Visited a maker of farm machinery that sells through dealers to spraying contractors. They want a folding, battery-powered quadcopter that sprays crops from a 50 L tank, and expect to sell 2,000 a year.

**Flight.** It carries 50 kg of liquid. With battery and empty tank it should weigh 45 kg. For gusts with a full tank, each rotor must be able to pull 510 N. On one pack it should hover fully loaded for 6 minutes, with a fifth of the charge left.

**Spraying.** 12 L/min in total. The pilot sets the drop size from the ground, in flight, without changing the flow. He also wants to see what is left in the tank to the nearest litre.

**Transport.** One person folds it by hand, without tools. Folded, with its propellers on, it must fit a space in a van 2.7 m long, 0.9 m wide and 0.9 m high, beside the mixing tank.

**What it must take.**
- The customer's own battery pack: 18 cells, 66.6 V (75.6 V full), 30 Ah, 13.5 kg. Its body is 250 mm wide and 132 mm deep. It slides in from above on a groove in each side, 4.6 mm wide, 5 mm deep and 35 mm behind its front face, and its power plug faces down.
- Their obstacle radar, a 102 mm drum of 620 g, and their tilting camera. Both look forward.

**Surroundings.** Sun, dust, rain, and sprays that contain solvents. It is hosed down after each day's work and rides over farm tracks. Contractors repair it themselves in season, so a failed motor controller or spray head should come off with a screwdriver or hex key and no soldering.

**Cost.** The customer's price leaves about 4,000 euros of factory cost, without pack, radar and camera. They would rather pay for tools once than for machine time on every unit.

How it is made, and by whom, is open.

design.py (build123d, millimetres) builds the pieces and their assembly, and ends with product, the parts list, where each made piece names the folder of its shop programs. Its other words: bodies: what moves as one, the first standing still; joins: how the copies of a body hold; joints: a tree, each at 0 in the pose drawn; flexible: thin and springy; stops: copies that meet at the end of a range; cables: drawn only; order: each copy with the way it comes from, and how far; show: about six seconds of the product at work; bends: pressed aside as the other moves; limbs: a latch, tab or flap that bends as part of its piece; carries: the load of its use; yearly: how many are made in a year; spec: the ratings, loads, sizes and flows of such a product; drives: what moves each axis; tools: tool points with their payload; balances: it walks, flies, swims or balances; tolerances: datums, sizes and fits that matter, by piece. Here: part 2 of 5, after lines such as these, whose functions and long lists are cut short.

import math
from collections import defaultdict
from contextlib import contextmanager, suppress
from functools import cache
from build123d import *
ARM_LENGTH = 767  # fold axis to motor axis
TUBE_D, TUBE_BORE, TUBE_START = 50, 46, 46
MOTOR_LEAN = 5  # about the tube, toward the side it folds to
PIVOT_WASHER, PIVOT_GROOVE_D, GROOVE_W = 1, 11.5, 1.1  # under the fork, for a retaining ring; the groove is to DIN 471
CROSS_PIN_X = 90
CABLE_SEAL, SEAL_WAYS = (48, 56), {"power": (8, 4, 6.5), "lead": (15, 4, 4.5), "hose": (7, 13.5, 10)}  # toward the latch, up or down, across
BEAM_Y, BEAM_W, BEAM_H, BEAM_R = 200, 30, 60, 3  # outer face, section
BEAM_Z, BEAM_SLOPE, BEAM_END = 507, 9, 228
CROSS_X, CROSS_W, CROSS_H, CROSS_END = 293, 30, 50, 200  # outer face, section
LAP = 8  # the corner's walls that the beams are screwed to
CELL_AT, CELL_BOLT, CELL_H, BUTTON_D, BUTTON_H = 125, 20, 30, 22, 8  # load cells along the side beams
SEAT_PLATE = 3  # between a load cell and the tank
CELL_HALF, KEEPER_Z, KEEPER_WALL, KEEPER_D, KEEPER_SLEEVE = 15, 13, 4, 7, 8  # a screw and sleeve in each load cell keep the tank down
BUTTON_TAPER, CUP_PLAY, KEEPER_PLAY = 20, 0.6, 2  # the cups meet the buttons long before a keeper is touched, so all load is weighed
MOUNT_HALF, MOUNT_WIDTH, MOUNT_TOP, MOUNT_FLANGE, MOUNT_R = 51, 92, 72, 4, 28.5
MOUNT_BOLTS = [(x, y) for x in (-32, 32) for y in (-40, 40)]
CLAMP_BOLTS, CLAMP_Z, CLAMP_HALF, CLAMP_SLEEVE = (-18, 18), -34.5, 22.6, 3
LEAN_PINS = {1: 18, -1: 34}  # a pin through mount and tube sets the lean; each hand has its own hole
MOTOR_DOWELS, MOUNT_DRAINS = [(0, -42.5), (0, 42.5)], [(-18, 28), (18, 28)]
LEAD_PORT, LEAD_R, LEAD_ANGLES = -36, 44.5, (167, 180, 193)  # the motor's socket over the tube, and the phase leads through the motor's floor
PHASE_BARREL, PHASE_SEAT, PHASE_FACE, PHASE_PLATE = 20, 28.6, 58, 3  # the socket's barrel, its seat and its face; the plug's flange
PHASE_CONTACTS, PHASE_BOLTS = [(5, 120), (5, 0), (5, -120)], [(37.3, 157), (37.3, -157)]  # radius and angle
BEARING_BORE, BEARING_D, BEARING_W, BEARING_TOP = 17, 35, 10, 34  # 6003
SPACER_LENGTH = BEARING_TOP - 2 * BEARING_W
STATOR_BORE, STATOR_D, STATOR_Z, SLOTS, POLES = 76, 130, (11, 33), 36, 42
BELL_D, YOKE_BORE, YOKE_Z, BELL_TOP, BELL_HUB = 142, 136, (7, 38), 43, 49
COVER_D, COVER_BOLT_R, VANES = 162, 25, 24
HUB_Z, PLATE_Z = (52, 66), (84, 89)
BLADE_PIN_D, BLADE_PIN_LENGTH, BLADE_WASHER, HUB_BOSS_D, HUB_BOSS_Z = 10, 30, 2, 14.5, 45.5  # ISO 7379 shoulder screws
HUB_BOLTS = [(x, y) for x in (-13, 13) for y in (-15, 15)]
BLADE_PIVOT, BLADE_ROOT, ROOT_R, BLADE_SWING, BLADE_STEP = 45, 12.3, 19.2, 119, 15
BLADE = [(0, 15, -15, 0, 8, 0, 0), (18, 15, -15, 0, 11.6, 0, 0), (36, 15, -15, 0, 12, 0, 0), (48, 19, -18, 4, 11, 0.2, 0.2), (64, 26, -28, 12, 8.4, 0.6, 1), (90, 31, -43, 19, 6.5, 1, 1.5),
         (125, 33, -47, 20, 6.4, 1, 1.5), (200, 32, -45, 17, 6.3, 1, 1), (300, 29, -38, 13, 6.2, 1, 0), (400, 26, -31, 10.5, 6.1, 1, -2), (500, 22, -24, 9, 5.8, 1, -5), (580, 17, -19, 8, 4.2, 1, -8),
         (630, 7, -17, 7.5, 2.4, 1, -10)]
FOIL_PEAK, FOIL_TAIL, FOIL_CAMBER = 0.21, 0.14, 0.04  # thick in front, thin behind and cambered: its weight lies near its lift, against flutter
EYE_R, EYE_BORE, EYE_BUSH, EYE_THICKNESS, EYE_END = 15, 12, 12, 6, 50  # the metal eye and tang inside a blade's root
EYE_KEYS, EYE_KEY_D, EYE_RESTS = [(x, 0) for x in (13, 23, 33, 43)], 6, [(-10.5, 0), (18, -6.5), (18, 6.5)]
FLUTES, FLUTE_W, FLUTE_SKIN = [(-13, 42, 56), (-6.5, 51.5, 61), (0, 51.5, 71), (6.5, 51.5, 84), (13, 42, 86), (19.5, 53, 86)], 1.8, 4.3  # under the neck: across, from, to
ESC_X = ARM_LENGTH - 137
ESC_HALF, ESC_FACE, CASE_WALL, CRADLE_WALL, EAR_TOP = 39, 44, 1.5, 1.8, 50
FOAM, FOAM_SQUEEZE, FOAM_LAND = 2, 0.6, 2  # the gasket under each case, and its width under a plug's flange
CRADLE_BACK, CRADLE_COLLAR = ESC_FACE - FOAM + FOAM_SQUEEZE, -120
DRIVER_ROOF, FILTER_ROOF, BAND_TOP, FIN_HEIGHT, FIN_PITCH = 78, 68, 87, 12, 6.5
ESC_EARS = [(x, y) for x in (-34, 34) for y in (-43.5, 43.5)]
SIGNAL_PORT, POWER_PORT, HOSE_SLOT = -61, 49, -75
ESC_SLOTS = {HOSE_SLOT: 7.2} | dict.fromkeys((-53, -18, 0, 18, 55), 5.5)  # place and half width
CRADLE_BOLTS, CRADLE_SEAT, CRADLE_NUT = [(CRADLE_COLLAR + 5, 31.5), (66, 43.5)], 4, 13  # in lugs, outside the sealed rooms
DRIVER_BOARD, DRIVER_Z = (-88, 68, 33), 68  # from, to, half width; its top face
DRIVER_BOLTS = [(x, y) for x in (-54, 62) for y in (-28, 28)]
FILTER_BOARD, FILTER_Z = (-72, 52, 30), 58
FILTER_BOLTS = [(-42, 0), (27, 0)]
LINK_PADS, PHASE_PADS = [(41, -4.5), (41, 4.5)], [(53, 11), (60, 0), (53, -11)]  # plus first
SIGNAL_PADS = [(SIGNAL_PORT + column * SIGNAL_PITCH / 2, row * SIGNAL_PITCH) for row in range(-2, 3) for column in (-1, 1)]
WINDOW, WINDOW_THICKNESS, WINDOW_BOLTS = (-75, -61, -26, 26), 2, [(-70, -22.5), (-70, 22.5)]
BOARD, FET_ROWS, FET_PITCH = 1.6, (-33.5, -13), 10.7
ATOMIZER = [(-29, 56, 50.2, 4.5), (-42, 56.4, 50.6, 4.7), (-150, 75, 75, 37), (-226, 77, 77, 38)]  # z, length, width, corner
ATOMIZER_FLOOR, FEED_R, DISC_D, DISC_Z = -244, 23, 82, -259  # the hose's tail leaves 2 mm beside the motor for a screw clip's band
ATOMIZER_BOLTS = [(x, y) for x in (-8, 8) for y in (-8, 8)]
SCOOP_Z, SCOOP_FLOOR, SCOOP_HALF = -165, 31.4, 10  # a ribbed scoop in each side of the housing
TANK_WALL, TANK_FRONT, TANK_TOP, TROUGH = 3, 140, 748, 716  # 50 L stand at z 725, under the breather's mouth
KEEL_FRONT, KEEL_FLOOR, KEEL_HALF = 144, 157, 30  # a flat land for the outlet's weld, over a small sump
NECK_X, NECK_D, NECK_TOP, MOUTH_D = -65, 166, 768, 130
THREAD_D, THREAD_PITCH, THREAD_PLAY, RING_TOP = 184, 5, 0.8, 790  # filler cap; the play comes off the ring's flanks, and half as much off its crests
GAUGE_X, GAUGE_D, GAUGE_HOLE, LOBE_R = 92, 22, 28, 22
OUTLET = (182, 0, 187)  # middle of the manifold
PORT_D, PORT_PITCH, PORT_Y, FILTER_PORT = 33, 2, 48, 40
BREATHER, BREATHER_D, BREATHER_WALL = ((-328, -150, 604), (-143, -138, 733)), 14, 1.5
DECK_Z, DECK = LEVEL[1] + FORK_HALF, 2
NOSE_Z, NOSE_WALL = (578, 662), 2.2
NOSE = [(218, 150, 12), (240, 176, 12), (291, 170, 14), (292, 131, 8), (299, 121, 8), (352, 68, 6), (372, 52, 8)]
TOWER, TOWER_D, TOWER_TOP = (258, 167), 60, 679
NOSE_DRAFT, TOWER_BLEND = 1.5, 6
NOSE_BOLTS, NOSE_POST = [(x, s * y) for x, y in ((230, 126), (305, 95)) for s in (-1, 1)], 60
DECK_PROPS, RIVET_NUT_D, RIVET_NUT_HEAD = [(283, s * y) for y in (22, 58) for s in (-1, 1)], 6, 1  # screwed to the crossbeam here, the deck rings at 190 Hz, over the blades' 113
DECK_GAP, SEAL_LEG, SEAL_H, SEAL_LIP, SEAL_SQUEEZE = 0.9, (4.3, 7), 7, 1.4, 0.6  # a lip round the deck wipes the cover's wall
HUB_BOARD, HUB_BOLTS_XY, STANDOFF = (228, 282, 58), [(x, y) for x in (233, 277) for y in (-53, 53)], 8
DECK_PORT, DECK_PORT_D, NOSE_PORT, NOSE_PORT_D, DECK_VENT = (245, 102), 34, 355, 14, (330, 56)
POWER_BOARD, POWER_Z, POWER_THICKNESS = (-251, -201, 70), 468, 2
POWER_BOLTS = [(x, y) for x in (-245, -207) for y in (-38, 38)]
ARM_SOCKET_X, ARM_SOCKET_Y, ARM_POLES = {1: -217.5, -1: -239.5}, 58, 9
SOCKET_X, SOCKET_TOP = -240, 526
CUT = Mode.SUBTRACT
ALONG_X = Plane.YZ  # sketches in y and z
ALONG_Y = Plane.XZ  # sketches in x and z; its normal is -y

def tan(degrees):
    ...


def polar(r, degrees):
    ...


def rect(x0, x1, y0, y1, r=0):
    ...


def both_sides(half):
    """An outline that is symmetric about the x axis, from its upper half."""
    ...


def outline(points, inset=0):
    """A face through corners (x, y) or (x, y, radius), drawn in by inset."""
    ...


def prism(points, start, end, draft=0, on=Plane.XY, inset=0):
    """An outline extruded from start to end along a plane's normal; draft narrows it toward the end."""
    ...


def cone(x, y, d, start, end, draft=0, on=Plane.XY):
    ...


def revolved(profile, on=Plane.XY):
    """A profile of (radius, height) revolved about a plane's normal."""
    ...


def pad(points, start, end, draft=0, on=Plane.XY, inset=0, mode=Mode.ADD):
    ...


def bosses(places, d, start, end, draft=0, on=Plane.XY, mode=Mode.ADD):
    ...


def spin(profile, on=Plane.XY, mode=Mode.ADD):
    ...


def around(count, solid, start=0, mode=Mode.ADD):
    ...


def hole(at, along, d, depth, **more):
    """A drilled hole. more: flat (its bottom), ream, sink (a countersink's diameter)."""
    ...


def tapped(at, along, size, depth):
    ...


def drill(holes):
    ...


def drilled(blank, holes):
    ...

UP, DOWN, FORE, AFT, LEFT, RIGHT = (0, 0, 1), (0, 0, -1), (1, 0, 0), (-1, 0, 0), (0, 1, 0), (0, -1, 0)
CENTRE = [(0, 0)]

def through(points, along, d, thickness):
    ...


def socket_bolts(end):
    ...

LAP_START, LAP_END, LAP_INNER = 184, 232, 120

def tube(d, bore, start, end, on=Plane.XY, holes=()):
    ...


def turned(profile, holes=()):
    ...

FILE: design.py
def make_cable_seal():
    """Grips the leads and the hose in the tube's root. It is slit to each way with a knife, and spare ways stay open."""
    start, end = CABLE_SEAL
    with BuildPart() as seal:
        spin([(0, start), (TUBE_BORE / 2, start), (TUBE_BORE / 2, end - 1), (TUBE_BORE / 2 - 1, end), (0, end)], ALONG_X)
        for y, z, d in SEAL_WAYS.values():
            bosses([(-y, z), (-y, -z)], d, start, end, on=ALONG_X, mode=CUT)
    return seal.part


def make_arm_tube():
    with BuildPart() as arm:
        add(tube(TUBE_D, TUBE_BORE, TUBE_START, ARM_LENGTH + MOUNT_HALF, ALONG_X))
        bosses([(CROSS_PIN_X, 0)], 5, -30, 30, mode=CUT)
        for x, d in ((SIGNAL_PORT, 26), (POWER_PORT, 34)):  # for cables
            bosses([(ESC_X + x, 0)], d, -30, 30, on=ALONG_Y, mode=CUT)
        for hand, x in LEAN_PINS.items():
            add(Rot(-MOTOR_LEAN * hand, 0, 0) * cone(ARM_LENGTH + x, 0, 5, 0, 30), mode=CUT)
        bosses([(ARM_LENGTH + LEAD_PORT, 0)], PHASE_BARREL + 2, 0, 30, mode=CUT)
        bosses([(ARM_LENGTH, 0)], 14, 0, -30, mode=CUT)
        bosses([(ESC_X + HOSE_SLOT - 5, 0)], 22, 0, -30, mode=CUT)
    return arm.part


# ---------------------------------------------------------------- motor

MOUNT_BORE = hole((MOUNT_HALF, 0, 0), AFT, TUBE_D, 2 * MOUNT_HALF - 1.2, flat=True)
MOUNT_HOLES = [hole((LEAD_PORT, 0, PHASE_SEAT), DOWN, PHASE_BARREL, 12, sink=PHASE_BARREL + 1), hole((0, 0, -MOUNT_R), UP, 10, 10), *(hole((x, s * CLAMP_HALF, CLAMP_Z), (0, -s, 0), 4.5, CLAMP_HALF) for x in CLAMP_BOLTS for s in (1, -1)),
               *(hole((x, 0, MOUNT_R), DOWN, 5, 7, ream=True) for x in LEAN_PINS.values()), *through([(x, y, MOUNT_TOP) for x, y in MOTOR_DOWELS], DOWN, 3.1, MOUNT_FLANGE),
               *through([(MOUNT_HALF, y, z) for y, z in MOUNT_DRAINS], AFT, 3, 3)]


SLIT, SLIT_END = 3, -22


def mount_core(side):
    """The bore as cast, with a lead-in at its mouth."""
    r = TUBE_D / 2
    return revolved([(0, 0), (r - 0.8, 0), (r - 0.3, side * (MOUNT_HALF - 2.6)), (r + 1, side * MOUNT_HALF), (0, side * MOUNT_HALF)], ALONG_X)


@cache
def mount_casting():
    """A slit clamp on the tube, hollow above it for the motor's connector."""
    under = MOUNT_TOP - MOUNT_FLANGE
    with BuildPart() as mount:
        pad(rect(-MOUNT_HALF - 1, MOUNT_HALF + 1, -MOUNT_WIDTH / 2, MOUNT_WIDTH / 2, 5), under, MOUNT_TOP, 1.2)
        pad([(-33, under), (-MOUNT_R, 0), (MOUNT_R, 0), (33, under)], -MOUNT_HALF, MOUNT_HALF, on=ALONG_X)
        bosses(CENTRE, 2 * MOUNT_R, -MOUNT_HALF, MOUNT_HALF, on=ALONG_X)
        wedge = prism([(-45, under), (-34, 8), (-27, -8), (27, -8), (34, 8), (45, under)], -MOUNT_HALF, MOUNT_HALF, on=ALONG_X)
        add([wedge & prism(rect(a, b, -50, 50), under, -10, 0.7) for a, b in ((-56, -47.3), (-18, -14), (14, 18), (47.3, 56))])
        add([prism(rect(-24, 24, s * 19, s * (CLAMP_HALF + 0.2)), -15, -40.5, 0.7) for s in (1, -1)])
        add([prism(rect(x - 4.2, x + 4.2, -21, 21), -18, -39.5, 1) for x in CLAMP_BOLTS])
        pad(rect(-MOUNT_HALF, MOUNT_HALF, -50, 50), -50, 80, mode=Mode.INTERSECT)
        room = prism([(-31.2, MOUNT_TOP), (-27.4, 14), (27.4, 14), (31.2, MOUNT_TOP)], -50, 50, on=ALONG_X) & prism(rect(-48.5, 48.5, -40, 40), MOUNT_TOP, 10, 0.7)
        land = prism(rect(-60, LEAD_PORT + 12, -11.8, 11.8, 3), 20, PHASE_SEAT, 2)  # for the motor's socket
        add(room - cone(0, 0, 2 * MOUNT_R - 0.6, -60, 60, on=ALONG_X) - land, mode=CUT)
        add([mount_core(s) for s in (1, -1)], mode=CUT)
        bosses(MOUNT_BOLTS, 5.6, under, MOUNT_TOP, -1.5, mode=CUT)
    return mount.part


def make_motor_mount():
    with BuildPart() as mount:
        add(mount_casting())
        drill([MOUNT_BORE, *MOUNT_HOLES])
        pad(rect(-60, 60, -SLIT / 2, SLIT / 2), -45, SLIT_END, mode=CUT)
    return mount.part


COVER_BOLTS = [polar(COVER_BOLT_R, a) for a in (0, 120, 240)]
PLUG_BOLTS = [polar(*p) for p in PHASE_BOLTS]
BASE_HOLES = [*(tapped((x, y, 0), UP, 5, 9.5) for x, y in MOUNT_BOLTS), *(tapped((x, y, 0), UP, 3, 6.5) for x, y in COVER_BOLTS + PLUG_BOLTS), *(hole((x, y, 0), UP, 3, 5.5, ream=True) for x, y in MOTOR_DOWELS)]
BASE_D, BASE_FLOOR, STATOR_SEAT, BEARING_SEAT, STOCK = 132, 4, STATOR_BORE - 0.05, BEARING_D - 0.02, 0.4  # the stator is bonded on, the bearings pressed in


@cache
def base_casting():
    """Floor, bearing tower and stator seat, with stock for the lathe."""
    floor, seat, bore, lip = BASE_FLOOR, STATOR_SEAT / 2 + STOCK, BEARING_SEAT / 2 - STOCK, BEARING_TOP + 2.5
    with BuildPart() as base:
        spin([(bore, -STOCK), (BASE_D / 2, -STOCK), (BASE_D / 2 - 0.2, 6), (63, 6), (62.8, floor, 0.8), (seat + 1.6, floor, 0.8), (seat + 1.4, STATOR_Z[0] + STOCK),
              (seat + 0.4, STATOR_Z[0] + STOCK), (seat, STATOR_Z[1]), (35.6, STATOR_Z[1]), (35.1, floor, 1), (21, floor, 1), (20.4, lip), (15, lip), (14.9, BEARING_TOP - STOCK), (bore - 0.5, BEARING_TOP - STOCK)])
        around(6, prism(rect(19.5, 36.5, -1.4, 1.4), floor - 1, 29, 1), 30)
        bosses(MOUNT_BOLTS, 11, floor - 1, 7.5, 3)
        bosses(PLUG_BOLTS, 7, floor - 1, 10, 3)
        bosses([polar(53, s * a) for a in (0, 24, 78, 102, 152) for s in ((1, -1) if a else (1,))], 15, -1, floor + 1, 3, mode=CUT)  # air inlets
        bosses([polar(LEAD_R, a) for a in LEAD_ANGLES], 7.2, -1, floor + 1, 3, mode=CUT)
    return base.part


def make_motor_base():
    seat, bore = STATOR_SEAT / 2, BEARING_SEAT / 2
    with BuildPart() as base:
        add(base_casting())
        spin([(0, -5), (70, -5), (70, 0), (bore + 0.5, 0), (bore, 0.5), (bore, BEARING_TOP), (0, BEARING_TOP)], mode=CUT)
        spin([(seat, STATOR_Z[0]), (42, STATOR_Z[0]), (42, 35), (seat - 0.5, 35), (seat - 0.5, STATOR_Z[1]), (seat, STATOR_Z[1] - 1)], mode=CUT)
        drill(BASE_HOLES)
    return base.part


BELL_HOLES = [tapped((x, y, HUB_Z[0]), DOWN, 5, 15.5) for x, y in HUB_BOLTS]
SPIGOT_D, SPIGOT_END, NOSE_R, BELL_WEB = YOKE_BORE - 0.05, 35, 11, 38.5  # the magnet ring is bonded on


@cache
def bell_casting():
    """Six spokes carry the magnet ring; the propeller's hub stands on the four bosses, which are faced square to the bore."""
    spigot, under = SPIGOT_D / 2 + STOCK, YOKE_Z[1] - STOCK
    with BuildPart() as bell:
        spin([(7.8, BEARING_TOP - STOCK), (NOSE_R, BEARING_TOP - STOCK), (NOSE_R + 0.3, BELL_WEB, 0.8), (64.8, BELL_WEB, 0.8), (65.2, SPIGOT_END), (spigot, SPIGOT_END), (spigot + 0.1, under), (BELL_D / 2, under),
              (BELL_D / 2 - 0.2, BELL_TOP), (12.8, BELL_TOP, 1), (12.5, BELL_HUB), (7.4, BELL_HUB)])
        bosses(HUB_BOLTS, 10.6, BELL_TOP - 1, HUB_Z[0] + STOCK, 2)
        bosses(HUB_BOLTS, 3.8, HUB_Z[0] + STOCK, BELL_WEB, 1.6, mode=CUT)
        around(6, prism([(30, -9, 4), (56, -24, 5), (62, 0, 40), (56, 24, 5), (30, 9, 4)], BELL_WEB - 0.5, BELL_TOP + 1, 3), mode=CUT)
    return bell.part


def make_motor_bell():
    spigot, bore, low = SPIGOT_D / 2, BEARING_BORE / 2, BEARING_TOP - 4
    with BuildPart() as bell:
        add(bell_casting())
        spin([(0, low), (20, low), (20, BEARING_TOP), (bore, BEARING_TOP), (bore, BELL_HUB + 1), (0, BELL_HUB + 1)], mode=CUT)
        spin([(spigot - 0.5, low), (75, low), (75, YOKE_Z[1]), (spigot, YOKE_Z[1]), (spigot, SPIGOT_END + 0.5), (spigot - 0.5, SPIGOT_END)], mode=CUT)
        bosses(CENTRE, BELL_D, HUB_Z[0], HUB_Z[0] + 1, mode=CUT)
        drill(BELL_HOLES)
    return bell.part


JOURNAL_D, PRESS_D, PILOT_D, SHAFT_Z = BEARING_BORE + 0.008, BEARING_BORE + 0.04, 22, (-3, 56)
GROOVE_D = 16.2  # for a circlip DIN 471 17 x 1
SHAFT_HOLE = hole((0, 0, SHAFT_Z[0]), UP, 11, 52)


def shaft_profile(stock=0):
    journal, press = JOURNAL_D / 2 + stock, PRESS_D / 2 + stock
    return [(0, SHAFT_Z[0]), (journal - 0.5, SHAFT_Z[0]), (journal, SHAFT_Z[0] + 0.5), (journal, BEARING_TOP + 0.5), (press, BEARING_TOP + 1.5), (press, BELL_HUB),
            (PILOT_D / 2 - 0.02, BELL_HUB), (PILOT_D / 2 - 0.02, SHAFT_Z[1] - 0.8), (PILOT_D / 2 - 0.8, SHAFT_Z[1]), (0, SHAFT_Z[1])]


def make_motor_shaft():
    with BuildPart() as shaft:
        spin(shaft_profile())
        spin(rect(GROOVE_D / 2, 10, -GROOVE_W, 0), mode=CUT)
        drill([SHAFT_HOLE])
    return shaft.part


SPACER_D, SPACER_BORE, INNER_SPACER_D, INNER_SPACER_BORE = 34.8, 30, 22, BEARING_BORE + 0.2


def make_bearing_spacer():
    return tube(SPACER_D, SPACER_BORE, 0, SPACER_LENGTH)


def make_inner_spacer():
    """Backs the upper inner ring while the shaft is pressed in against an anvil under the lower one."""
    return tube(INNER_SPACER_D, INNER_SPACER_BORE, 0, SPACER_LENGTH)


def make_bearing_cover():
    with BuildPart() as cover:
        spin([(0, -7), (15, -7, 2), (15.5, -2.5, 0.8), (28.94, -2.5), (29, 0), (14.8, 0), (13, -4.8, 0.8), (0, -4.8)])
        bosses(COVER_BOLTS, 3.4, -3, 1, mode=CUT)
    return cover.part


def make_cooling_cover():
    """A radial fan on the bell: it draws air up through the windings."""
    r, top = COVER_D / 2, HUB_Z[0]
    with BuildPart() as cover:
        spin([(12, top), (57, top, 100), (r - 0.07, top - 2, 1), (r, top - 5), (r - 2, top - 5), (r - 2.2, top - 3.9), (57, top - 1.8, 100), (12, top - 1.8)])
        around(VANES, prism(rect(42, r - 3, -0.7, 0.7), top - 1.7, BELL_TOP, 1), 7.5)
        bosses(HUB_BOLTS, 10.4, top - 3, top + 1, mode=CUT)
        bosses(PIVOTS, HUB_BOSS_D + 1.2, BELL_TOP - 1, top + 1, 1, mode=CUT)
    return cover.part


PIVOTS = [(-BLADE_PIVOT, 0), (BLADE_PIVOT, 0)]
BLADE_PIN_Z = PLATE_Z[1] - BLADE_PIN_LENGTH
WAVE_GAP = PLATE_Z[0] - HUB_Z[1] - 2 * BLADE_WASHER - BLADE_ROOT  # for a wave washer DIN 137 B 10: 1 thick, 2.1 high or more when free
HUB_BORES = [hole((x, y, HUB_Z[1]), DOWN, BLADE_PIN_D, HUB_Z[1] - BLADE_PIN_Z, flat=True, bored=True, sink=BLADE_PIN_D + 0.6) for x, y in PIVOTS]  # the shoulders take the blades' pull here
HUB_THREADS = [tapped((x, y, BLADE_PIN_Z), DOWN, 8, BLADE_PIN_Z - HUB_BOSS_Z + 3) for x, y in PIVOTS]
HUB_PILOT, HUB_HOLES = hole((0, 0, HUB_Z[0]), UP, PILOT_D, 8, flat=True, ream=True), through([(x, y, PLATE_Z[0]) for x, y in HUB_BOLTS], DOWN, 5.5, PLATE_Z[0] - HUB_Z[0])
FOOT_FACE_D, SEAT_FACE_D = 14, 22  # spot faces, on pads that are cast proud
HUB_FEET = [hole((x, y, HUB_Z[0] - STOCK), UP, FOOT_FACE_D, STOCK, flat=True) for x, y in HUB_BOLTS]
HUB_SEATS = [hole((x, y, HUB_Z[1] + STOCK), DOWN, SEAT_FACE_D, STOCK, flat=True) for x, y in PIVOTS]


@cache
def hub_casting():
    """The blades' lower seats; its posts carry the plate and stop the blades' swing."""
    shape = both_sides([(-58, 10, 9), (-14, 24, 16), (14, 24, 16), (58, 10, 9)])
    with BuildPart() as hub:
        pad(shape, *HUB_Z, 2)
        for pocket in (both_sides([(14.5, 6.5, 2), (20.5, 8.5, 2), (20.5, 18, 2), (36.5, 13.5, 2)]), rect(-6.5, 6.5, 14.5, 20.5, 2)):
            around(2, prism(pocket, HUB_Z[0], HUB_Z[1] - 3.5, 3), mode=CUT)
        around(2, Compound([cone(BLADE_PIVOT + x, y, 3.8, HUB_Z[0], HUB_Z[1] - 5, 3) for x, y in (polar(9.6, a) for a in (-110, -35, 35, 110))]), mode=CUT)
        bosses(PIVOTS, HUB_BOSS_D, HUB_Z[0], HUB_BOSS_Z, 3)
        bosses(HUB_BOLTS, 10.6, HUB_Z[0], HUB_Z[0] - STOCK, 10)
        bosses(PIVOTS, SEAT_FACE_D - 1, HUB_Z[1], HUB_Z[1] + STOCK, 10)
        bosses(HUB_BOLTS, 12, HUB_Z[1] - 1, PLATE_Z[0], 2)
        add([prism(rect(-13, 13, s * 13.5, s * 16.5), HUB_Z[1] - 1, PLATE_Z[0], 1.5) for s in (1, -1)])
        bosses(CENTRE, PILOT_D - 0.4, HUB_Z[0], HUB_Z[1] - 3.5, 1, mode=CUT)
        bosses(PIVOTS, 6.4, HUB_BOSS_Z, HUB_Z[1], 2.5, mode=CUT)
        bosses(PIVOTS, BLADE_PIN_D - 0.7, HUB_Z[1] + STOCK, BLADE_PIN_Z + STOCK, 3.5, mode=CUT)
        for end in (HUB_Z[0] - STOCK, PLATE_Z[0]):
            bosses(HUB_BOLTS, 5.1, end, HUB_Z[1], 2, mode=CUT)
    return hub.part


def make_propeller_hub():
    return drilled(hub_casting(), [*HUB_FEET, HUB_PILOT, *HUB_SEATS, *HUB_BORES, *HUB_THREADS, *HUB_HOLES])


PLATE_HOLES = [hole((x, y, PLATE_Z[1]), DOWN, BLADE_PIN_D, 7, bored=True) for x, y in PIVOTS]  # bored to the same pitch as the hub's seats, so that both shoulders enter


@cache
def plate_casting():
    with BuildPart() as plate:
        pad(both_sides([(-63, 12, 10), (-26, 19, 20), (0, 29, 22), (26, 19, 20), (63, 12, 10)]), *PLATE_Z, 2)
        bosses(PIVOTS, 28, PLATE_Z[1] - 1, PLATE_Z[1] + 4, 30)
        bosses(PIVOTS, 17.4, PLATE_Z[1] + 4, PLATE_Z[1], 3, mode=CUT)
        bosses(PIVOTS, 9.6, PLATE_Z[1], PLATE_Z[0], 2, mode=CUT)
        bosses(HUB_BOLTS, 5.9, PLATE_Z[1], PLATE_Z[0], 2, mode=CUT)
    return plate.part


def make_hub_plate():
    return drilled(plate_casting(), PLATE_HOLES)


def blade_point(row, along, across):
    """along runs from the leading edge (0) to the trailing edge (1); across from the lower (-1) to the upper face (1)."""
    x, lead, trail, pitch, thick, foil, rise = row
    oval = (1 - abs(2 * along - 1) ** 3) ** (1 / 2.4) if 0 < along < 1 else 0
    aft = max(along - FOIL_PEAK, 0) / (1 - FOIL_PEAK)
    aerofoil = FOIL_TAIL + (1 - FOIL_TAIL) * ((1 - aft) ** 2 * (1 + 2 * aft)) ** 2 if aft else math.sqrt(1 - (1 - along / FOIL_PEAK) ** 2)
    half = thick / 2 * (oval + foil * (aerofoil - oval)) if oval else 0
    y = lead + (trail - lead) * along
    return Vector(x, y, rise + y * tan(pitch) + foil * 4 * FOIL_CAMBER * (lead - trail) * along * (1 - along) + across * half)


def blade_rows():
    """Sections at close steps, on smooth curves through the given ones."""
    rates = [[(v - u) / (b[0] - a[0]) for u, v in zip(a, b)] for a, b in zip(BLADE, BLADE[1:])]
    slopes = [rates[0], *([2 * p * q / (p + q) if p * q > 0 else 0 for p, q in zip(a, b)] for a, b in zip(rates, rates[1:])), rates[-1]]
    rows = []
    for x in range(BLADE[0][0], BLADE[-1][0] + 1, BLADE_STEP):
        k = max(k for k in range(len(rates)) if BLADE[k][0] <= x)
        h = BLADE[k + 1][0] - BLADE[k][0]
        t = (x - BLADE[k][0]) / h
        rows.append([(1 + 2 * t) * (1 - t) ** 2 * a + t * (1 - t) ** 2 * h * p + t * t * (3 - 2 * t) * b + t * t * (t - 1) * h * q for a, b, p, q in zip(BLADE[k], BLADE[k + 1], slopes[k], slopes[k + 1])])
    return rows


def blade_face(row, across):
    """The upper or lower line of a section, from the leading to the trailing edge."""
    points = [blade_point(row, (1 - math.cos(math.pi * k / 8)) / 2, across) for k in range(9)]
    ends = [Vector(0, 0.4 * (b.Y - a.Y), 1.2 * (b.Z - a.Z)) for a, b in (points[:2], points[-2:])]
    return Edge.make_spline(points, ends, parameters=list(range(9)), scale=False)


def blade_root():
    return revolved([(0, -BLADE_ROOT / 2), (ROOT_R - 0.1, -BLADE_ROOT / 2, 1), (ROOT_R, 0.5), (ROOT_R - 0.1, BLADE_ROOT / 2, 1), (0, BLADE_ROOT / 2)])


EYE_HOLE = hole((0, 0, EYE_THICKNESS / 2), DOWN, EYE_BORE, EYE_THICKNESS + 2, ream=True)


def eye_plate(bore):
    """The blade's plastic keys through its holes and behind its barbs."""
    shape = both_sides([(-EYE_R, EYE_R, EYE_R), (11, EYE_R, EYE_R), (19, 10, 6), (33, 9.3, 1.5), (34.5, 11.3, 1), (EYE_END, 7.5, 3)])
    with BuildPart() as plate:
        pad(shape, -EYE_THICKNESS / 2, EYE_THICKNESS / 2)
        bosses(EYE_KEYS, EYE_KEY_D, -EYE_THICKNESS, EYE_THICKNESS, mode=CUT)
        bosses(CENTRE, bore, -EYE_THICKNESS, EYE_THICKNESS, mode=CUT)
    return plate.part


@cache
def make_blade_eye():
    return eye_plate(EYE_BORE)


def blade_pins(side):
    """The mould's pins, which hold the eye by its bore and its faces."""
    face = side * EYE_THICKNESS / 2
    return [cone(0, 0, EYE_BORE, 0, face) + cone(0, 0, EYE_BORE + 0.4, face, side * 8, -1), *(cone(x, y, 3, face, side * 8, -2) for x, y in EYE_RESTS)]


@cache
def blade_body():
    return Solid.make_loft([Wire([blade_face(row, 1), blade_face(row, -1)]) for row in blade_rows()])


def neck_flutes():
    """Narrow and along the pull, they take the lump out of the neck and leave its section nearly whole."""
    return [prism(rect(start, end, y - FLUTE_W / 2, y + FLUTE_W / 2, 0.8), -14, 14, 0.6, inset=-0.15) & Pos(0, 0, -FLUTE_SKIN) * blade_body() for y, start, end in FLUTES]


@cache
def make_blade():
    """Turns anticlockwise seen from above. It is moulded over its eye, and pulls 6.3 kN at full thrust."""
    with BuildPart() as blade:
        add([blade_body(), blade_root()])
        add([make_blade_eye(), *blade_pins(1), *blade_pins(-1), *neck_flutes()], mode=CUT)
    return blade.part


# ---------------------------------------------------------------- speed controller

DRIVER_CASE, FILTER_CASE = both_sides([(-101, 26, 8), (-88, ESC_HALF, 8), (75, ESC_HALF, 8)]), rect(-80, 70, -ESC_HALF, ESC_HALF, 7)
FILTER_CRADLE, CRADLE_MARGIN = rect(-85, 75, -ESC_HALF, ESC_HALF, 7), 0.9  # a cradle stands out from its case by its draft and a little more

# The plugs in the cradles' backs: each fits one way round, and its flange lies on the gasket
DRIVER_BLOCK = both_sides([(POWER_PORT - 13.5, 10, 3), (POWER_PORT + 2, 16.5, 5), (POWER_PORT + 16.5, 12, 5)])
FILTER_BLOCK = both_sides([(POWER_PORT - 14, 9, 3), (POWER_PORT - 1, 11.5, 3)])
SIGNAL_BLOCK = both_sides([(SIGNAL_PORT - 6, 8.5, 3), (SIGNAL_PORT + 6, 11, 3)])
PLUG_BACK, PLUG_SHOULDER, PLUG_FACE = CRADLE_BACK - 4, 0.8, ESC_FACE + 2
POWER_CONTACT, SIGNAL_CONTACT = (4, 9), (1, 6)  # across, long


def ears(start, end, draft):
    add([prism([(x - 8, y * 0.86), (x + 8, y * 0.86), (x + 3.2, y * 1.115, 3), (x - 3.2, y * 1.115, 3)], start, end, draft) for x, y in ESC_EARS])


def cradle_cores():
    """The tube's bed, and the slots."""
    return [cone(0, 0, TUBE_D, CRADLE_COLLAR - 4, 80, on=ALONG_X), *(prism(rect(x - half, x + half, s * 30, s * 42), 0, 32, 3) for x, half in ESC_SLOTS.items() for s in (1, -1))]


def cradle(shape, block):
    """Half of the slotted guard that clamps the tube. Its flat back is the floor of a finned case, whole but for the seats of two plugs."""
    nuts, under = [(x, -y) for x, y in CRADLE_BOLTS], CRADLE_BACK - CRADLE_WALL
    with BuildPart() as half:
        pad(shape, 0.5, CRADLE_BACK, 0.7, inset=-CRADLE_MARGIN)
        add(cone(0, 0, TUBE_D + 5, CRADLE_COLLAR - 1, -80, on=ALONG_X) & prism(rect(CRADLE_COLLAR, -70, -40, 40), 0.5, 40, 1))
        for places, top in ((CRADLE_BOLTS, CRADLE_SEAT), (nuts, CRADLE_NUT)):
            add([prism(rect(x - 4, x + 4, y - math.copysign(9, y), y + math.copysign(4, y), 3.5), 0.5, top, 1) for x, y in places])
        pad(shape, 0.5, under, 0.7, inset=CRADLE_WALL - CRADLE_MARGIN, mode=CUT)
        add([prism(rect(x - 1.1, x + 1.1, -38.4, 38.4), under + 1, 0.5, 0.6) for x in (-43, 27)])
        add([prism([(x - 4, y * 0.88), (x + 4, y * 0.88), (x + 4, y * 1.1, 3.5), (x - 4, y * 1.1, 3.5)], 0.5, CRADLE_BACK, 0.6) for x, y in ESC_EARS])
        bosses(ESC_EARS, 6.6, CRADLE_BACK, ESC_FACE, 2)  # the case stands on these, which sets the gasket's squeeze
        add(cradle_cores(), mode=CUT)
        for seat in (block, SIGNAL_BLOCK):
            pad(seat, under + 1, PLUG_BACK, 1, inset=-CRADLE_WALL)
            pad(seat, CRADLE_BACK, PLUG_BACK, 0.6, mode=CUT)
        bosses(CRADLE_BOLTS, 3.2, 0, CRADLE_SEAT, 1, mode=CUT)
        bosses(nuts, 2.4, 0, CRADLE_NUT, 0.6, mode=CUT)
        bosses(ESC_EARS, 2.9, ESC_FACE, ESC_FACE - 12, 0.6, mode=CUT)
        bosses(ESC_EARS, 4.4, 0, ESC_FACE - 14, 0.6, mode=CUT)
    return half.part


def make_controller_cradle():
    return cradle(DRIVER_CASE, DRIVER_BLOCK)


def make_filter_cradle():
    return cradle(FILTER_CRADLE, FILTER_BLOCK)


def case_gasket(shape, block):
    """Closed-cell foam over a cradle's back: the case's rim and the plugs' flanges squeeze it by 30%."""
    with BuildPart() as gasket:
        pad(shape, 0, FOAM, inset=-0.35)
        for seat in (block, SIGNAL_BLOCK):
            pad(seat, 0, FOAM, inset=-PLUG_SHOULDER, mode=CUT)
    return gasket.part


def make_driver_gasket():
    return case_gasket(DRIVER_CASE, DRIVER_BLOCK)


def make_filter_gasket():
    return case_gasket(FILTER_CASE, FILTER_BLOCK)


def fins(places, roof):
    edge = prism([(-ESC_HALF + 1.5, roof - 2), (-ESC_HALF + 3, roof + FIN_HEIGHT, 7), (ESC_HALF - 3, roof + FIN_HEIGHT, 7), (ESC_HALF - 1.5, roof - 2)], -110, 90, on=ALONG_X)
    add([edge & prism(rect(x - 0.9, x + 0.9, -45, 45), roof - 2, roof + FIN_HEIGHT + 1, 1.2) for x in places])


WINDOW_BOSS, WINDOW_WAY = 4, rect(WINDOW[0], WINDOW[1], -20.5, 20.5, 2)

DRIVER_HOLES = [*(tapped((x, y, DRIVER_Z), UP, 3, 5.5) for x, y in DRIVER_BOLTS), *(tapped((x, y, DRIVER_ROOF), DOWN, 2.5, WINDOW_BOSS + 1) for x, y in WINDOW_BOLTS)]
HEAT_RIB_Z = DRIVER_Z + 3.4  # over the two rows of transistors


@cache
def driver_casting():
    roof = DRIVER_ROOF
    with BuildPart() as case:
        pad(DRIVER_CASE, ESC_FACE, roof, 1.5)
        ears(ESC_FACE, EAR_TOP, 2)
        fins([s + k * FIN_PITCH for s, count in ((-55, 8), (26, 7)) for k in range(count)], roof)
        pad(rect(-5, 21, -37, 37, 3), roof - 1, roof + FIN_HEIGHT, 3)  # plain land between the fins
        pad(DRIVER_CASE, ESC_FACE, roof - CASE_WALL, 1.5, inset=CASE_WALL, mode=CUT)
        pad(rect(-3.6, 19.6, -35.6, 35.6, 2), roof - 4, roof + FIN_HEIGHT - CASE_WALL, 3, mode=CUT)
        bosses(DRIVER_BOLTS, 7.5, roof - 1, DRIVER_Z, 3)
        add([prism(rect(x - 4.5, x + 4.5, -31, 31, 1), roof - 1, HEAT_RIB_Z, 3) for x in FET_ROWS])
        bosses(WINDOW_BOLTS, 6, roof - 1, roof - WINDOW_BOSS, 3)
        pad(WINDOW_WAY, roof - 4, roof + 1, inset=1.5, mode=CUT)
        bosses(ESC_EARS, 4.2, ESC_FACE, EAR_TOP, 1.5, mode=CUT)
    return case.part


def make_driver_case():
    return drilled(driver_casting(), DRIVER_HOLES)


FILTER_HOLES = [tapped((x, y, FILTER_Z), UP, 3, 5.5) for x, y in FILTER_BOLTS]


@cache
def filter_casting():
    """The tall band across it houses the capacitors."""
    roof = FILTER_ROOF
    with BuildPart() as case:
        pad(FILTER_CASE, ESC_FACE, roof, 1.5)
        ears(ESC_FACE, EAR_TOP, 2)
        fins([s + k * FIN_PITCH for s, count in ((-72, 7), (18, 8)) for k in range(count)], roof)
        pad(rect(-28, 12, -37.8, 37.8, 4), roof - 1, BAND_TOP, 2)
        pad(FILTER_CASE, ESC_FACE, roof - CASE_WALL, 1.5, inset=CASE_WALL, mode=CUT)
        pad(rect(-26.5, 10.5, -36.3, 36.3, 2.5), roof - 4, BAND_TOP - CASE_WALL, 2, mode=CUT)
        bosses(FILTER_BOLTS, 7.5, roof - 1, FILTER_Z, 2)
        bosses(ESC_EARS, 4.2, ESC_FACE, EAR_TOP, 1.5, mode=CUT)
    return case.part


def make_filter_case():
    return drilled(filter_casting(), FILTER_HOLES)


def make_lamp_window():
    """Bedded in sealant, and held by two screws."""
    with BuildPart() as window:
        pad(rect(*WINDOW, 3), DRIVER_ROOF, DRIVER_ROOF + WINDOW_THICKNESS, 3)
        pad(WINDOW_WAY, DRIVER_ROOF, DRIVER_ROOF - 1.5, 1, inset=1.6)
        bosses(WINDOW_BOLTS, 2.9, DRIVER_ROOF, DRIVER_ROOF + WINDOW_THICKNESS, mode=CUT)
    return window.part


SUPPLY_WIRE, SIGNAL_PIN = (4.2, 6.6), (1.1, 2)  # hole and pad for a 4 mm and a 1 mm contact
BLADE_SLOT, BLADE_SLOT_LENGTH, BLADE_PLACES = (1.8, 3.4), 10.5, [(SOCKET_X, side * 5.5 * k) for side in (1, -1) for k in range(1, 5)]


def board(size, bolts, supply_wires=(), pins=(), slots=(), thickness=BOARD):
    x0, x1, half = size
    with BuildPart() as bare:
        with BuildSketch():
            add(outline(rect(x0, x1, -half, half)))
            for places, d in ((bolts, 3.2), (supply_wires, SUPPLY_WIRE[0]), (pins, SIGNAL_PIN[0])):
                if places:
                    with Locations(*places):
                        Circle(d / 2, mode=CUT)
            if slots:
                with Locations(*slots):
                    SlotCenterToCenter(BLADE_SLOT_LENGTH, BLADE_SLOT[0], mode=CUT)
        extrude(amount=thickness)
    return bare.part


def make_driver_board():
    return board(DRIVER_BOARD, DRIVER_BOLTS, LINK_PADS + PHASE_PADS, SIGNAL_PADS)


def make_filter_board():
    return board(FILTER_BOARD, FILTER_BOLTS, LINK_PADS, SIGNAL_PADS)


def arm_pads(end, side):
    """Plus first. The right-hand sockets are turned half round, so plus lies at the same side of every key."""
    return [(ARM_SOCKET_X[end] + side * pole * ARM_POLES / 2, side * ARM_SOCKET_Y) for pole in (-1, 1)]


def make_distribution_board():
    return board(POWER_BOARD, POWER_BOLTS, [p for end in (1, -1) for side in (1, -1) for p in arm_pads(end, side)], slots=BLADE_PLACES, thickness=POWER_THICKNESS)


def make_hub_board():
    return board(HUB_BOARD, HUB_BOLTS_XY)


# ---------------------------------------------------------------- atomizer

def atomizer_body(wall=0):
    sleeve = Solid.make_loft([Pos(0, 0, z) * outline(rect(-a / 2, a / 2, -b / 2, b / 2, r), wall).outer_wire() for z, a, b, r in ATOMIZER], ruled=True)
    scoops = [prism(rect(-SCOOP_HALF, SCOOP_HALF, s * SCOOP_FLOOR, s * 50, 3), SCOOP_Z - wall, -60, -1, inset=-wall) for s in (1, -1)]
    ribs = [prism(rect(-1, 1, s * 25, s * (SCOOP_FLOOR + 5)), SCOOP_Z - 1, SCOOP_Z + 50, 0.6) for s in (1, -1) if not wall]
    return sleeve.cut(*(scoop - ribs for scoop in scoops))


RIM_Z, RIM_R = ATOMIZER[-1][0], ATOMIZER[-1][1] / 2
RIM_SCREW_Z, RIM_SEAT = RIM_Z + 7, RIM_R - 0.05
HOUSING_WALL, HOUSING_SIDE, HOSE_PORT = 2, 25.2, -60
ATOMIZER_HOLES = [*(hole((x, s * HOUSING_SIDE, CLAMP_Z), (0, -s, 0), 7.1, 4) for x in CLAMP_BOLTS for s in (1, -1)), hole((-31, 0, HOSE_PORT), FORE, 13, 6),
                  *(hole((0, s * RIM_SEAT, RIM_SCREW_Z), (0, -s, 0), 3.2, 4) for s in (1, -1))]


@cache
def atomizer_moulding():
    """A tapering sleeve; its neck hangs on steel spacers, so that the motor mount's bolts clamp metal only."""
    with BuildPart() as housing:
        add(atomizer_body())
        add(atomizer_body(HOUSING_WALL), mode=CUT)
    return housing.part


def make_atomizer_housing():
    return drilled(atomizer_moulding(), ATOMIZER_HOLES)


FEED_HOLES = [tapped((0, s * (RIM_R - HOUSING_WALL), RIM_SCREW_Z), (0, -s, 0), 3, 9) for s in (1, -1)]
FEED_FLOOR, FEED_TOP = 3, ATOMIZER_FLOOR + 32
FEED_DRAIN_D = 4  # rain and wash water that run down the housing leave at the floor, on whichever side leans lower
FEED_DRAINS = [hole((0, s * 29, ATOMIZER_FLOOR + FEED_FLOOR + FEED_DRAIN_D / 2 - 0.5), (0, -s, 0), FEED_DRAIN_D, 3.5) for s in (1, -1)]


@cache
def feed_casting():
    """Closes the housing, carries the motor on heat paste, and leads the liquid down beside the shaft. The liquid wets its floor and takes the motor's 43 W at a rise of 25 K."""
    floor, spigot = ATOMIZER_FLOOR, RIM_R - HOUSING_WALL - 0.15
    with BuildPart() as collar:
        spin([(6.5, floor), (28.5, floor, 1), (29.5, RIM_Z - 7, 2), (RIM_R - 0.06, RIM_Z - 2.5), (RIM_R, RIM_Z), (spigot, RIM_Z), (spigot - 0.3, RIM_Z + 11), (spigot - 1.8, RIM_Z + 11), (spigot - 2.2, RIM_Z - 2, 1),
              (27.7, RIM_Z - 5, 2), (26.8, floor + FEED_FLOOR, 1), (6.5, floor + FEED_FLOOR)])
        pad(rect(RIM_R - 2, RIM_R, -3, 3), RIM_Z, RIM_Z - 2.5)  # a land for the gate
        spin([(0, floor + 1), (5.2, floor + 1), (4.8, floor + 20), (4.2, floor + 20), (3.9, FEED_TOP), (0, FEED_TOP)], Plane((-FEED_R, 0, 0)))
        bosses([(-FEED_R, 0)], 6.6, floor, FEED_TOP, 1, mode=CUT)
        add([prism(rect(-3.3, 3.3, s * (spigot - 7), s * (spigot - 1), 1), RIM_Z - 4.5, RIM_Z + 10.5, 1) for s in (1, -1)])  # for the housing's screws
        bosses(ATOMIZER_BOLTS, 3.4, floor - 1, floor + FEED_FLOOR + 1, mode=CUT)
        pad(rect(-52, -36, -5, 5, 2), RIM_Z, RIM_Z - 2.5, 2)  # a tab to pull it out by
        pad(rect(-52, -48, -5, 5, 2), RIM_Z, RIM_Z + 18, 1.5)
    return collar.part


def make_feed_collar():
    return drilled(feed_casting(), FEED_HOLES + FEED_DRAINS)


JETS, JET_D, GALLERY_HALF, GALLERY_DEPTH = 8, 2.4, 3.2, 4


def make_splash_cover():
    """The feed collar closes its ring gallery, whose jets wet the disc evenly all round."""
    top, r = ATOMIZER_FLOOR, DISC_D / 2
    inner, outer, floor = FEED_R - GALLERY_HALF, FEED_R + GALLERY_HALF, top - GALLERY_DEPTH
    with BuildPart() as cover:
        spin([(7, top), (inner - 0.1, top), (inner + 0.1, floor, 0.8), (outer - 0.1, floor, 0.8), (outer + 0.1, top), (28.5, top, 3), (r - 0.3, top - 5, 2), (r, top - 11), (r - 2, top - 11), (r - 2.3, top - 6.5, 1),
              (outer + 2, top - 2, 0.8), (outer + 1.7, floor - 1.8, 2), (inner - 1.7, floor - 1.8, 2), (inner - 2, top - 2, 0.8), (7, top - 2)])
        bosses(ATOMIZER_BOLTS, 3.4, top - 3, top + 1, mode=CUT)
        around(JETS, cone(FEED_R, 0, JET_D, floor - 2, floor + 1), 180 / JETS, CUT)
    return cover.part


def spindle_section(play=0):
    """The atomizer motor's shaft: 6 mm with a flat."""
    return cone(0, 0, 6 + play, DISC_Z, ATOMIZER_FLOOR + 20) - prism(rect(2.5 + play / 2, 5, -5, 5), DISC_Z, DISC_Z + 11)


def make_atomizer_disc():
    """Grooves between its ribs throw the liquid off the rim."""
    r = DISC_D / 2
    with BuildPart() as disc:
        spin([(1.7, DISC_Z - 2.2), (r - 1, DISC_Z - 2.2), (r - 0.02, DISC_Z - 0.9), (r, DISC_Z), (5.6, DISC_Z, 0.8), (5.4, DISC_Z + 7), (1.7, DISC_Z + 7)])
        around(30, prism(rect(25, r - 0.5, -0.6, 0.6), DISC_Z - 0.5, DISC_Z + 2, 3))
        add(spindle_section(0.1), mode=CUT)
    return disc.part


# ---------------------------------------------------------------- tank

SHOULDER = BEAM_Z + (BEAM_H / 2 + CELL_H + SEAT_PLATE) / math.cos(math.radians(BEAM_SLOPE))  # its underside, over the middle of the frame


def facet(a, b, view):
    """A flat of the tank through two points of its plan (xy), side (xz) or front (yz) view; the tank lies to the left of a -> b."""
    first, second = ({"x": Vector(FORE), "y": Vector(LEFT), "z": Vector(UP)}[axis] for axis in view)
    return first * a[0] + second * a[1], (first * (b[1] - a[1]) - second * (b[0] - a[0])).normalized()


def facets(**views):
    return [facet(a, b, view) for view, points in views.items() for a, b in zip(points, points[1:])]


def underside(x, rise=0):
    return x, SHOULDER + x * tan(BEAM_SLOPE) + rise


LOBE = facets(xz=[underside(-223), underside(186), (186, 690), (135, TANK_TOP), (-165, TANK_TOP), (-223, 665), underside(-223)],
              yz=[(207, 500), (207, 672), (150, TANK_TOP)], xy=[(186, 168), (150, 207)]) + facets(xy=[(-207, 207), (-223, 185)], yz=[(62, TANK_TOP), (30, 690), (30, 500)])
APRON = facets(xz=[underside(-72, -27), underside(54, -27), underside(70), underside(70, 60), underside(-88, 60), underside(-88), underside(-72, -27)], yz=[(199, 500), (199, 700)]) + facets(yz=[(70, 700), (70, 500)])
CROWN = facets(xz=[underside(-207, 8), underside(45, 8), (45, 700), (30, 738), (-160, 738), (-207, 662), underside(-207, 8)], xy=[(-200, -110), (0, -110)]) + facets(xy=[(0, 110), (-200, 110)])
SADDLE = facets(xz=[underside(-20, 14), underside(168, 14), (168, 680), (130, TROUGH), (-20, TROUGH), underside(-20, 14)], xy=[(-200, -95), (0, -95)]) + facets(xy=[(0, 95), (-200, 95)])
BELLY = facets(xz=[(-45, 235), (45, 174), (TANK_FRONT, 168), (TANK_FRONT, 660), (-106, 660), (-45, 235)], yz=[(-146, 660), (-130, 240), (-35, 152)]) + facets(yz=[(35, 152), (130, 240), (146, 660)])
HAUNCH = facets(xz=[(-60, 400), (20, 400), (20, 640), (-185, 640), (-181, 455), (-60, 400)], yz=[(-128, 640), (-120, 400)]) + facets(yz=[(120, 400), (128, 640)])
RUMP = facets(xz=[(-114, 285), (0, 225), (0, 560), (-128, 560), (-114, 285)], yz=[(-90, 560), (-80, 225)]) + facets(yz=[(80, 225), (90, 560)])
CHEST = facets(xz=[(90, 400), (204, 470), (208, 660), (90, 660), (90, 400)], yz=[(-104, 660), (-98, 400)]) + facets(yz=[(98, 400), (104, 660)])
KEEL = facets(xz=[(105, KEEL_FLOOR), (KEEL_FRONT, KEEL_FLOOR), (KEEL_FRONT, 500), (75, 500), (105, KEEL_FLOOR)], yz=[(-KEEL_HALF - 4, 500), (-KEEL_HALF, KEEL_FLOOR)]) + facets(yz=[(KEEL_HALF, KEEL_FLOOR), (KEEL_HALF + 4, 500)])
RIBS = [facets(xz=[*side, side[0]], yz=[(-154, 650), (-141, 296), (-118, 256)]) + facets(yz=[(118, 256), (141, 296), (154, 650)])
        for side in ([(58, 256), (98, 256), (102, 650), (36, 650)], [(-12, 256), (24, 256), (0, 650), (-58, 650)])]


def creases(solid):
    """The edges at which two faces meet at an angle."""
    sides = defaultdict(list)
    for face in solid.faces():
        for edge in face.edges():
            sides[edge].append(face)
    sharp = [edge for edge, faces in sides.items() if len(faces) == 2 and faces[0].normal_at(edge @ 0.5).get_angle(faces[1].normal_at(edge @ 0.5)) > 1]
    return sorted(sharp, key=lambda edge: [round(v, 1) for v in edge @ 0.5])


@cache
def tank_skin(wall=0):
    """Faceted lobes with rounded edges, blended into each other; with wall, the room inside."""
    def rounded(flats, radius):
        block = Solid.make_box(900, 900, 900, Plane((-450, -450, 0)))
        for point, normal in flats:
            block = block.split(Plane(point - normal * radius, z_dir=normal), Keep.BOTTOM)
        return block.offset_3d([], radius - wall)

    def blended(radius, first, *others):
        joined = first.fuse(*others).solid()
        for blend in (radius, radius - 0.25, radius - 0.5):  # the largest that runs right round
            with suppress(ValueError):
                return joined.fillet(blend + wall, creases(joined)).solid()
        return joined

    lobe = blended(9, rounded(LOBE, LOBE_R), rounded(APRON, 12))
    neck = revolved([(0, 700), (NECK_D / 2 - wall, 700), (NECK_D / 2 - wall, NECK_TOP - wall, 6 - wall), (0, NECK_TOP - wall)], Plane((NECK_X, 0, 0)))
    lower = blended(6, blended(8, rounded(BELLY, 20), rounded(KEEL, 6)), rounded(HAUNCH, 18), rounded(CHEST, 18))
    lower = blended(6, lower, rounded(RUMP, 18), *(rounded(rib, 10) for rib in RIBS))
    upper = blended(6, blended(9, rounded(CROWN, 14), rounded(SADDLE, 14)), lobe, lobe.mirror(Plane.XZ))
    return blended(3, blended(3, upper, neck), lower)


BREATHER_WAY = (Vector(BREATHER[1]) - Vector(BREATHER[0])).normalized()
TANK_HOLES = [hole((NECK_X, 0, NECK_TOP), DOWN, MOUTH_D - 0.08, 4.5), hole((GAUGE_X, 0, TROUGH), DOWN, GAUGE_HOLE, 6), hole((KEEL_FRONT, 0, OUTLET[2]), AFT, 30, 6),
              hole(Vector(BREATHER[1]) - BREATHER_WAY * 115, BREATHER_WAY, BREATHER_D, 70)]


def make_tank():
    with BuildPart() as tank:
        add(tank_skin())
        add(tank_skin(TANK_WALL), mode=CUT)
        drill(TANK_HOLES)
    return tank.part


KEEPER_FACE = -CELL_HALF - KEEPER_PLAY - KEEPER_WALL
KEEPER_HOLE = hole((0, KEEPER_FACE, KEEPER_Z - CELL_H), LEFT, KEEPER_D + 2 * KEEPER_PLAY, KEEPER_WALL + 1)


@cache
def seat_moulding():
    """Spreads a load cell's push under the tank's shoulder; its cup keeps the tank in place, and its tongue keeps it down."""
    depth = BUTTON_H - 1
    top = BUTTON_D / 2 - BUTTON_H * tan(BUTTON_TAPER) + CUP_PLAY
    mouth = top + depth * tan(BUTTON_TAPER)
    with BuildPart() as seat:
        pad(rect(-28, 28, KEEPER_FACE - 0.5, 16, 4), 0, SEAT_PLATE, 2)
        add(prism(rect(-26, 26, -10.5, -1, 1), 1, SEAT_PLATE + 1.6, 3) - cone(0, SEAT_PLATE + LOBE_R, 2 * LOBE_R + 0.2, -30, 30, on=ALONG_X))  # follows the rounded edge
        spin([(mouth, -depth), (mouth + 2, -depth), (mouth + 2.3, 0), (top, 0)])
        pad(rect(-12.5, 12.5, KEEPER_FACE, KEEPER_FACE + KEEPER_WALL, 1), 0, KEEPER_Z - CELL_H - 12, 0.6, inset=-0.2)
    return seat.part


def make_tank_seat():
    return drilled(seat_moulding(), [KEEPER_HOLE])


RING_Z, RING_H = NECK_TOP - 10, RING_TOP - NECK_TOP + 10
THREAD_Z, RING_D, RING_FOOT = (RING_H - 17, RING_H), THREAD_D - THREAD_PLAY / 2, 174


def ring_profile(stock=0):
    """Welded over the tank's neck; the cap's coarse thread is cut on the lathe."""
    neck, thread = NECK_D / 2, RING_D / 2
    outside = [(thread + stock, THREAD_Z[0]), (thread + stock / 3, RING_H)] if stock else [(thread, THREAD_Z[0]), (thread, RING_H - 1), (thread - 1, RING_H)]
    return [(neck + 0.3, 0), (RING_FOOT / 2 - 0.3, 0), (RING_FOOT / 2, THREAD_Z[0]), *outside, (neck + 2.7, RING_H), (neck + 2.4, 13), (MOUTH_D / 2, 13), (MOUTH_D / 2, 10), (neck + 0.1, 10, 6.1)]


def make_filler_ring():
    return turned(ring_profile())


CAP_D, CAP_Z = 218, (RING_H - 19, RING_H + 2.4)  # its rim, and its ceiling on the gasket
CAP_BORE = THREAD_D - THREAD_PITCH  # over the thread's crests


@cache
def cap_moulding():
    rim, ceiling, r = *CAP_Z, CAP_D / 2 - 2
    thread, crest = THREAD_D / 2, CAP_BORE / 2
    with BuildPart() as cap:
        spin([(0, ceiling + 20), (36, ceiling + 20, 3), (38, ceiling + 9, 2), (70, ceiling + 7, 10), (82, ceiling + 2.5, 10), (r - 4, ceiling + 2.5, 7), (r, rim), (r - 2.5, rim), (r - 6.2, ceiling, 4.5),
              (thread + 2.7, ceiling), (thread + 2.5, rim + 1), (crest + 0.1, rim + 1), (crest - 0.1, ceiling), (81, ceiling), (69.5, ceiling + 4.5, 8), (35.8, ceiling + 6.6, 4), (33.8, ceiling + 17.5, 1), (0, ceiling + 17.5)])
        lug = [(49, -11, 4), (76, -17, 5), (76, 17, 5), (49, 11, 4)]
        around(6, prism(lug, ceiling + 3, ceiling + 18, 8) & revolved([(40, ceiling + 7.5), (70, ceiling + 5.8), (80, ceiling + 2), (80, ceiling + 30), (40, ceiling + 30)]))
        around(6, prism(lug, ceiling - 1, ceiling + 15.5, 8, inset=1.9), mode=CUT)
        grip = prism(rect(40, 115, -2.4, 2.4), rim, ceiling + 22, 1.5)
        around(12, grip & prism([(r - 1.5, rim), (r + 2, rim), (r - 1, ceiling + 5, 5), (84.5, ceiling + 5), (84, ceiling + 1.5), (r - 5.5, ceiling + 1.5, 5)], -5, 5, on=ALONG_Y))
    return cap.part


def make_filler_cap():
    with BuildPart() as cap:
        add(cap_moulding())
        bosses(CENTRE, THREAD_D, *CAP_Z, mode=CUT)
    return cap.part


STRAINER_DEPTH, STRAINER_VENTS, VENT_W, VENT_TOP = 108, 18, 3, -6  # the slots in its wall run up to the tank's roof
STRAINER_ROOM = [(62.8, 2), (48.5, 2 - STRAINER_DEPTH, 3), (0, 2 - STRAINER_DEPTH)]


def make_strainer():
    """Hangs on the ledge in the filler ring. The tank's air leaves through the slots in its wall, 1100 mm2 of which lie over the full level."""
    depth = STRAINER_DEPTH
    with BuildPart() as basket:
        spin([(0, -depth), (50, -depth, 5), (64.5, 0), (82, 0), (82, 2), *STRAINER_ROOM])
        for count, r0, r1 in ((18, 10, 24), (36, 28, 43)):
            around(count, prism(rect(r0, r1, -0.75, 0.75), -depth - 1, 3 - depth), mode=CUT)
        around(STRAINER_VENTS, prism(rect(45, 70, -VENT_W / 2, VENT_W / 2), -depth - 1, VENT_TOP, 0.55), 5, CUT)
    return basket.part


MANIFOLD_BACK = KEEL_FRONT - OUTLET[0]
MANIFOLD_HOLES = [*(tapped((0, s * PORT_Y, 0), (0, -s, 0), PORT_D, 19) for s in (1, -1)), tapped((FILTER_PORT, 0, 0), AFT, PORT_D, 19)]


def manifold_cores():
    bore = PORT_D - PORT_PITCH - 0.4
    return [cone(0, 0, 27.5, MANIFOLD_BACK, 0, 0.7, ALONG_X), cone(0, 0, bore, FILTER_PORT, -16, 0.7, ALONG_X), *(cone(0, 0, bore, -s * PORT_Y, 0, 0.7, ALONG_Y) for s in (1, -1))]


@cache
def manifold_moulding():
    """A cross, welded to the tank's outlet: a pump screws into each side, and the filter into the front."""
    back, front = MANIFOLD_BACK, FILTER_PORT
    with BuildPart() as cross:
        spin([(0, -PORT_Y), (24, -PORT_Y), (24, 3 - PORT_Y), (19.3, 4 - PORT_Y), (19.3, PORT_Y - 4), (24, PORT_Y - 3), (24, PORT_Y), (0, PORT_Y)], ALONG_Y)
        spin([(0, back), (23, back), (23, back + 3), (17.5, back + 4), (17.5, -22), (19.2, -20), (19.2, front - 4), (24, front - 3), (24, front), (0, front)], ALONG_X)
        pad(rect(front - 3, front, 22, 29.5), -1.4, 1.4)  # a tab for the gate
        add(manifold_cores(), mode=CUT)
    return cross.part


def make_manifold():
    return drilled(manifold_moulding(), MANIFOLD_HOLES)


BREATHER_LENGTH = round((Vector(BREATHER[1]) - Vector(BREATHER[0])).length)


def make_breather_pipe():
    return tube(BREATHER_D, BREATHER_D - 2 * BREATHER_WALL, 0, BREATHER_LENGTH)


# ---------------------------------------------------------------- nose and tail

NOSE_PLAN = both_sides(NOSE)
TOWERS = [(TOWER[0], s * TOWER[1]) for s in (1, -1)]
ANTENNA_BOLTS = [(dx, 0) for dx in (-13, 13)]


def nose_body(wall=0):
    bottom = NOSE_Z[0] - (wall > 0)
    with BuildPart() as body:
        pad(NOSE_PLAN, bottom, NOSE_Z[1] - wall, NOSE_DRAFT, inset=wall)
        fillet(body.edges().group_by(Axis.Z)[-1], 4 - wall)
        pad([(348, NOSE_Z[1] + 2), (380, NOSE_Z[1] - 13), (380, 700), (348, 700)], -90, 90, on=ALONG_Y, inset=-wall, mode=CUT)
        for x, y in TOWERS:
            r = TOWER_D / 2 - wall
            spin([(0, bottom), (r + 0.5, bottom), (r - 1.5, TOWER_TOP - wall, 4 - wall), (0, TOWER_TOP - wall)], Plane((x, y, 0)))
    return body.part


POST_TOP = DECK_Z + DECK + NOSE_POST


def nose_steps():
    """The cover steps over the two corners."""
    return [prism(rect(200, CROSS_X + LAP + 3, s * (LAP_INNER - 4), s * 220), 570, DECK_Z + 0.2, 3) for s in (1, -1)]


def make_nose_cover():
    with BuildPart() as cover:
        add(nose_body())
        fillet([edge for edge in creases(cover.part) if NOSE_Z[0] + 1 < edge.center().Z < NOSE_Z[1] + 1 and abs(edge.center().Y) > TOWER[1] - TOWER_D / 2], TOWER_BLEND)
        add(nose_body(NOSE_WALL), mode=CUT)
        add(nose_steps(), mode=CUT)
        bosses(NOSE_BOLTS, 8, NOSE_Z[1] - 1, POST_TOP, 1)
        bosses(NOSE_BOLTS, 4, POST_TOP, POST_TOP + 9, mode=CUT)
        bosses([(x + dx, y) for x, y in TOWERS for dx, _ in ANTENNA_BOLTS], 3.4, TOWER_TOP - 4, TOWER_TOP + 1, mode=CUT)
        bosses(TOWERS, 10, TOWER_TOP - 4, TOWER_TOP + 1, mode=CUT)
    return cover.part


DECK_BOLTS = [(x, s * y) for x, y in socket_bolts(1)[1:] for s in (1, -1)]


TOWER_FOOT = TOWER_D / 2 + 0.6  # as the plan's insets count it


def bay(start, end, first, last=None):
    """The nose's plan with its towers, drawn in by first at the start and by last at the end."""
    last = last or first
    slab = Solid.make_loft([Pos(0, 0, z) * outline(NOSE_PLAN, inset).outer_wire() for z, inset in ((start, first), (end, last))], True) if last != first else prism(NOSE_PLAN, start, end, inset=first)
    return slab.fuse(*(revolved([(0, start), (TOWER_FOOT - first, start), (TOWER_FOOT - last, end), (0, end)], Plane((x, y, 0))) for x, y in TOWERS))


def make_deck():
    with BuildPart() as deck:
        add(bay(0, DECK, NOSE_WALL + DECK_GAP))
        bosses(DECK_BOLTS + DECK_PROPS, 4.5, 0, DECK, mode=CUT)
        bosses(NOSE_BOLTS, 3.4, 0, DECK, mode=CUT)
        bosses(HUB_BOLTS_XY, 4.2, 0, DECK, mode=CUT)
        bosses([(DECK_PORT[0], s * DECK_PORT[1]) for s in (1, -1)], DECK_PORT_D, 0, DECK, mode=CUT)
        bosses([(NOSE_PORT, 0)], NOSE_PORT_D, 0, DECK, mode=CUT)
        bosses([DECK_VENT], 4, 0, DECK, mode=CUT)
    return deck.part


LIP_Z = 2


def make_deck_seal():
    """Bonded round the deck; its lip slopes down and outward, and the cover bends it in as it goes on."""
    outer, inner = SEAL_LEG
    tip = NOSE_WALL + (DECK_Z + DECK + LIP_Z - NOSE_Z[0]) * tan(NOSE_DRAFT) - SEAL_SQUEEZE
    with BuildPart() as seal:
        add(bay(LIP_Z, SEAL_H, tip, outer + 0.2))
        add(bay(LIP_Z, LIP_Z + 2.5, tip + SEAL_LIP, outer + 0.2), mode=CUT)
        add(bay(0, SEAL_H - 1, outer))
        add(bay(0, SEAL_H, inner), mode=CUT)
        bosses(DECK_BOLTS, 7.6, 0, SEAL_H, mode=CUT)  # room for the screws' heads
    return seal.part
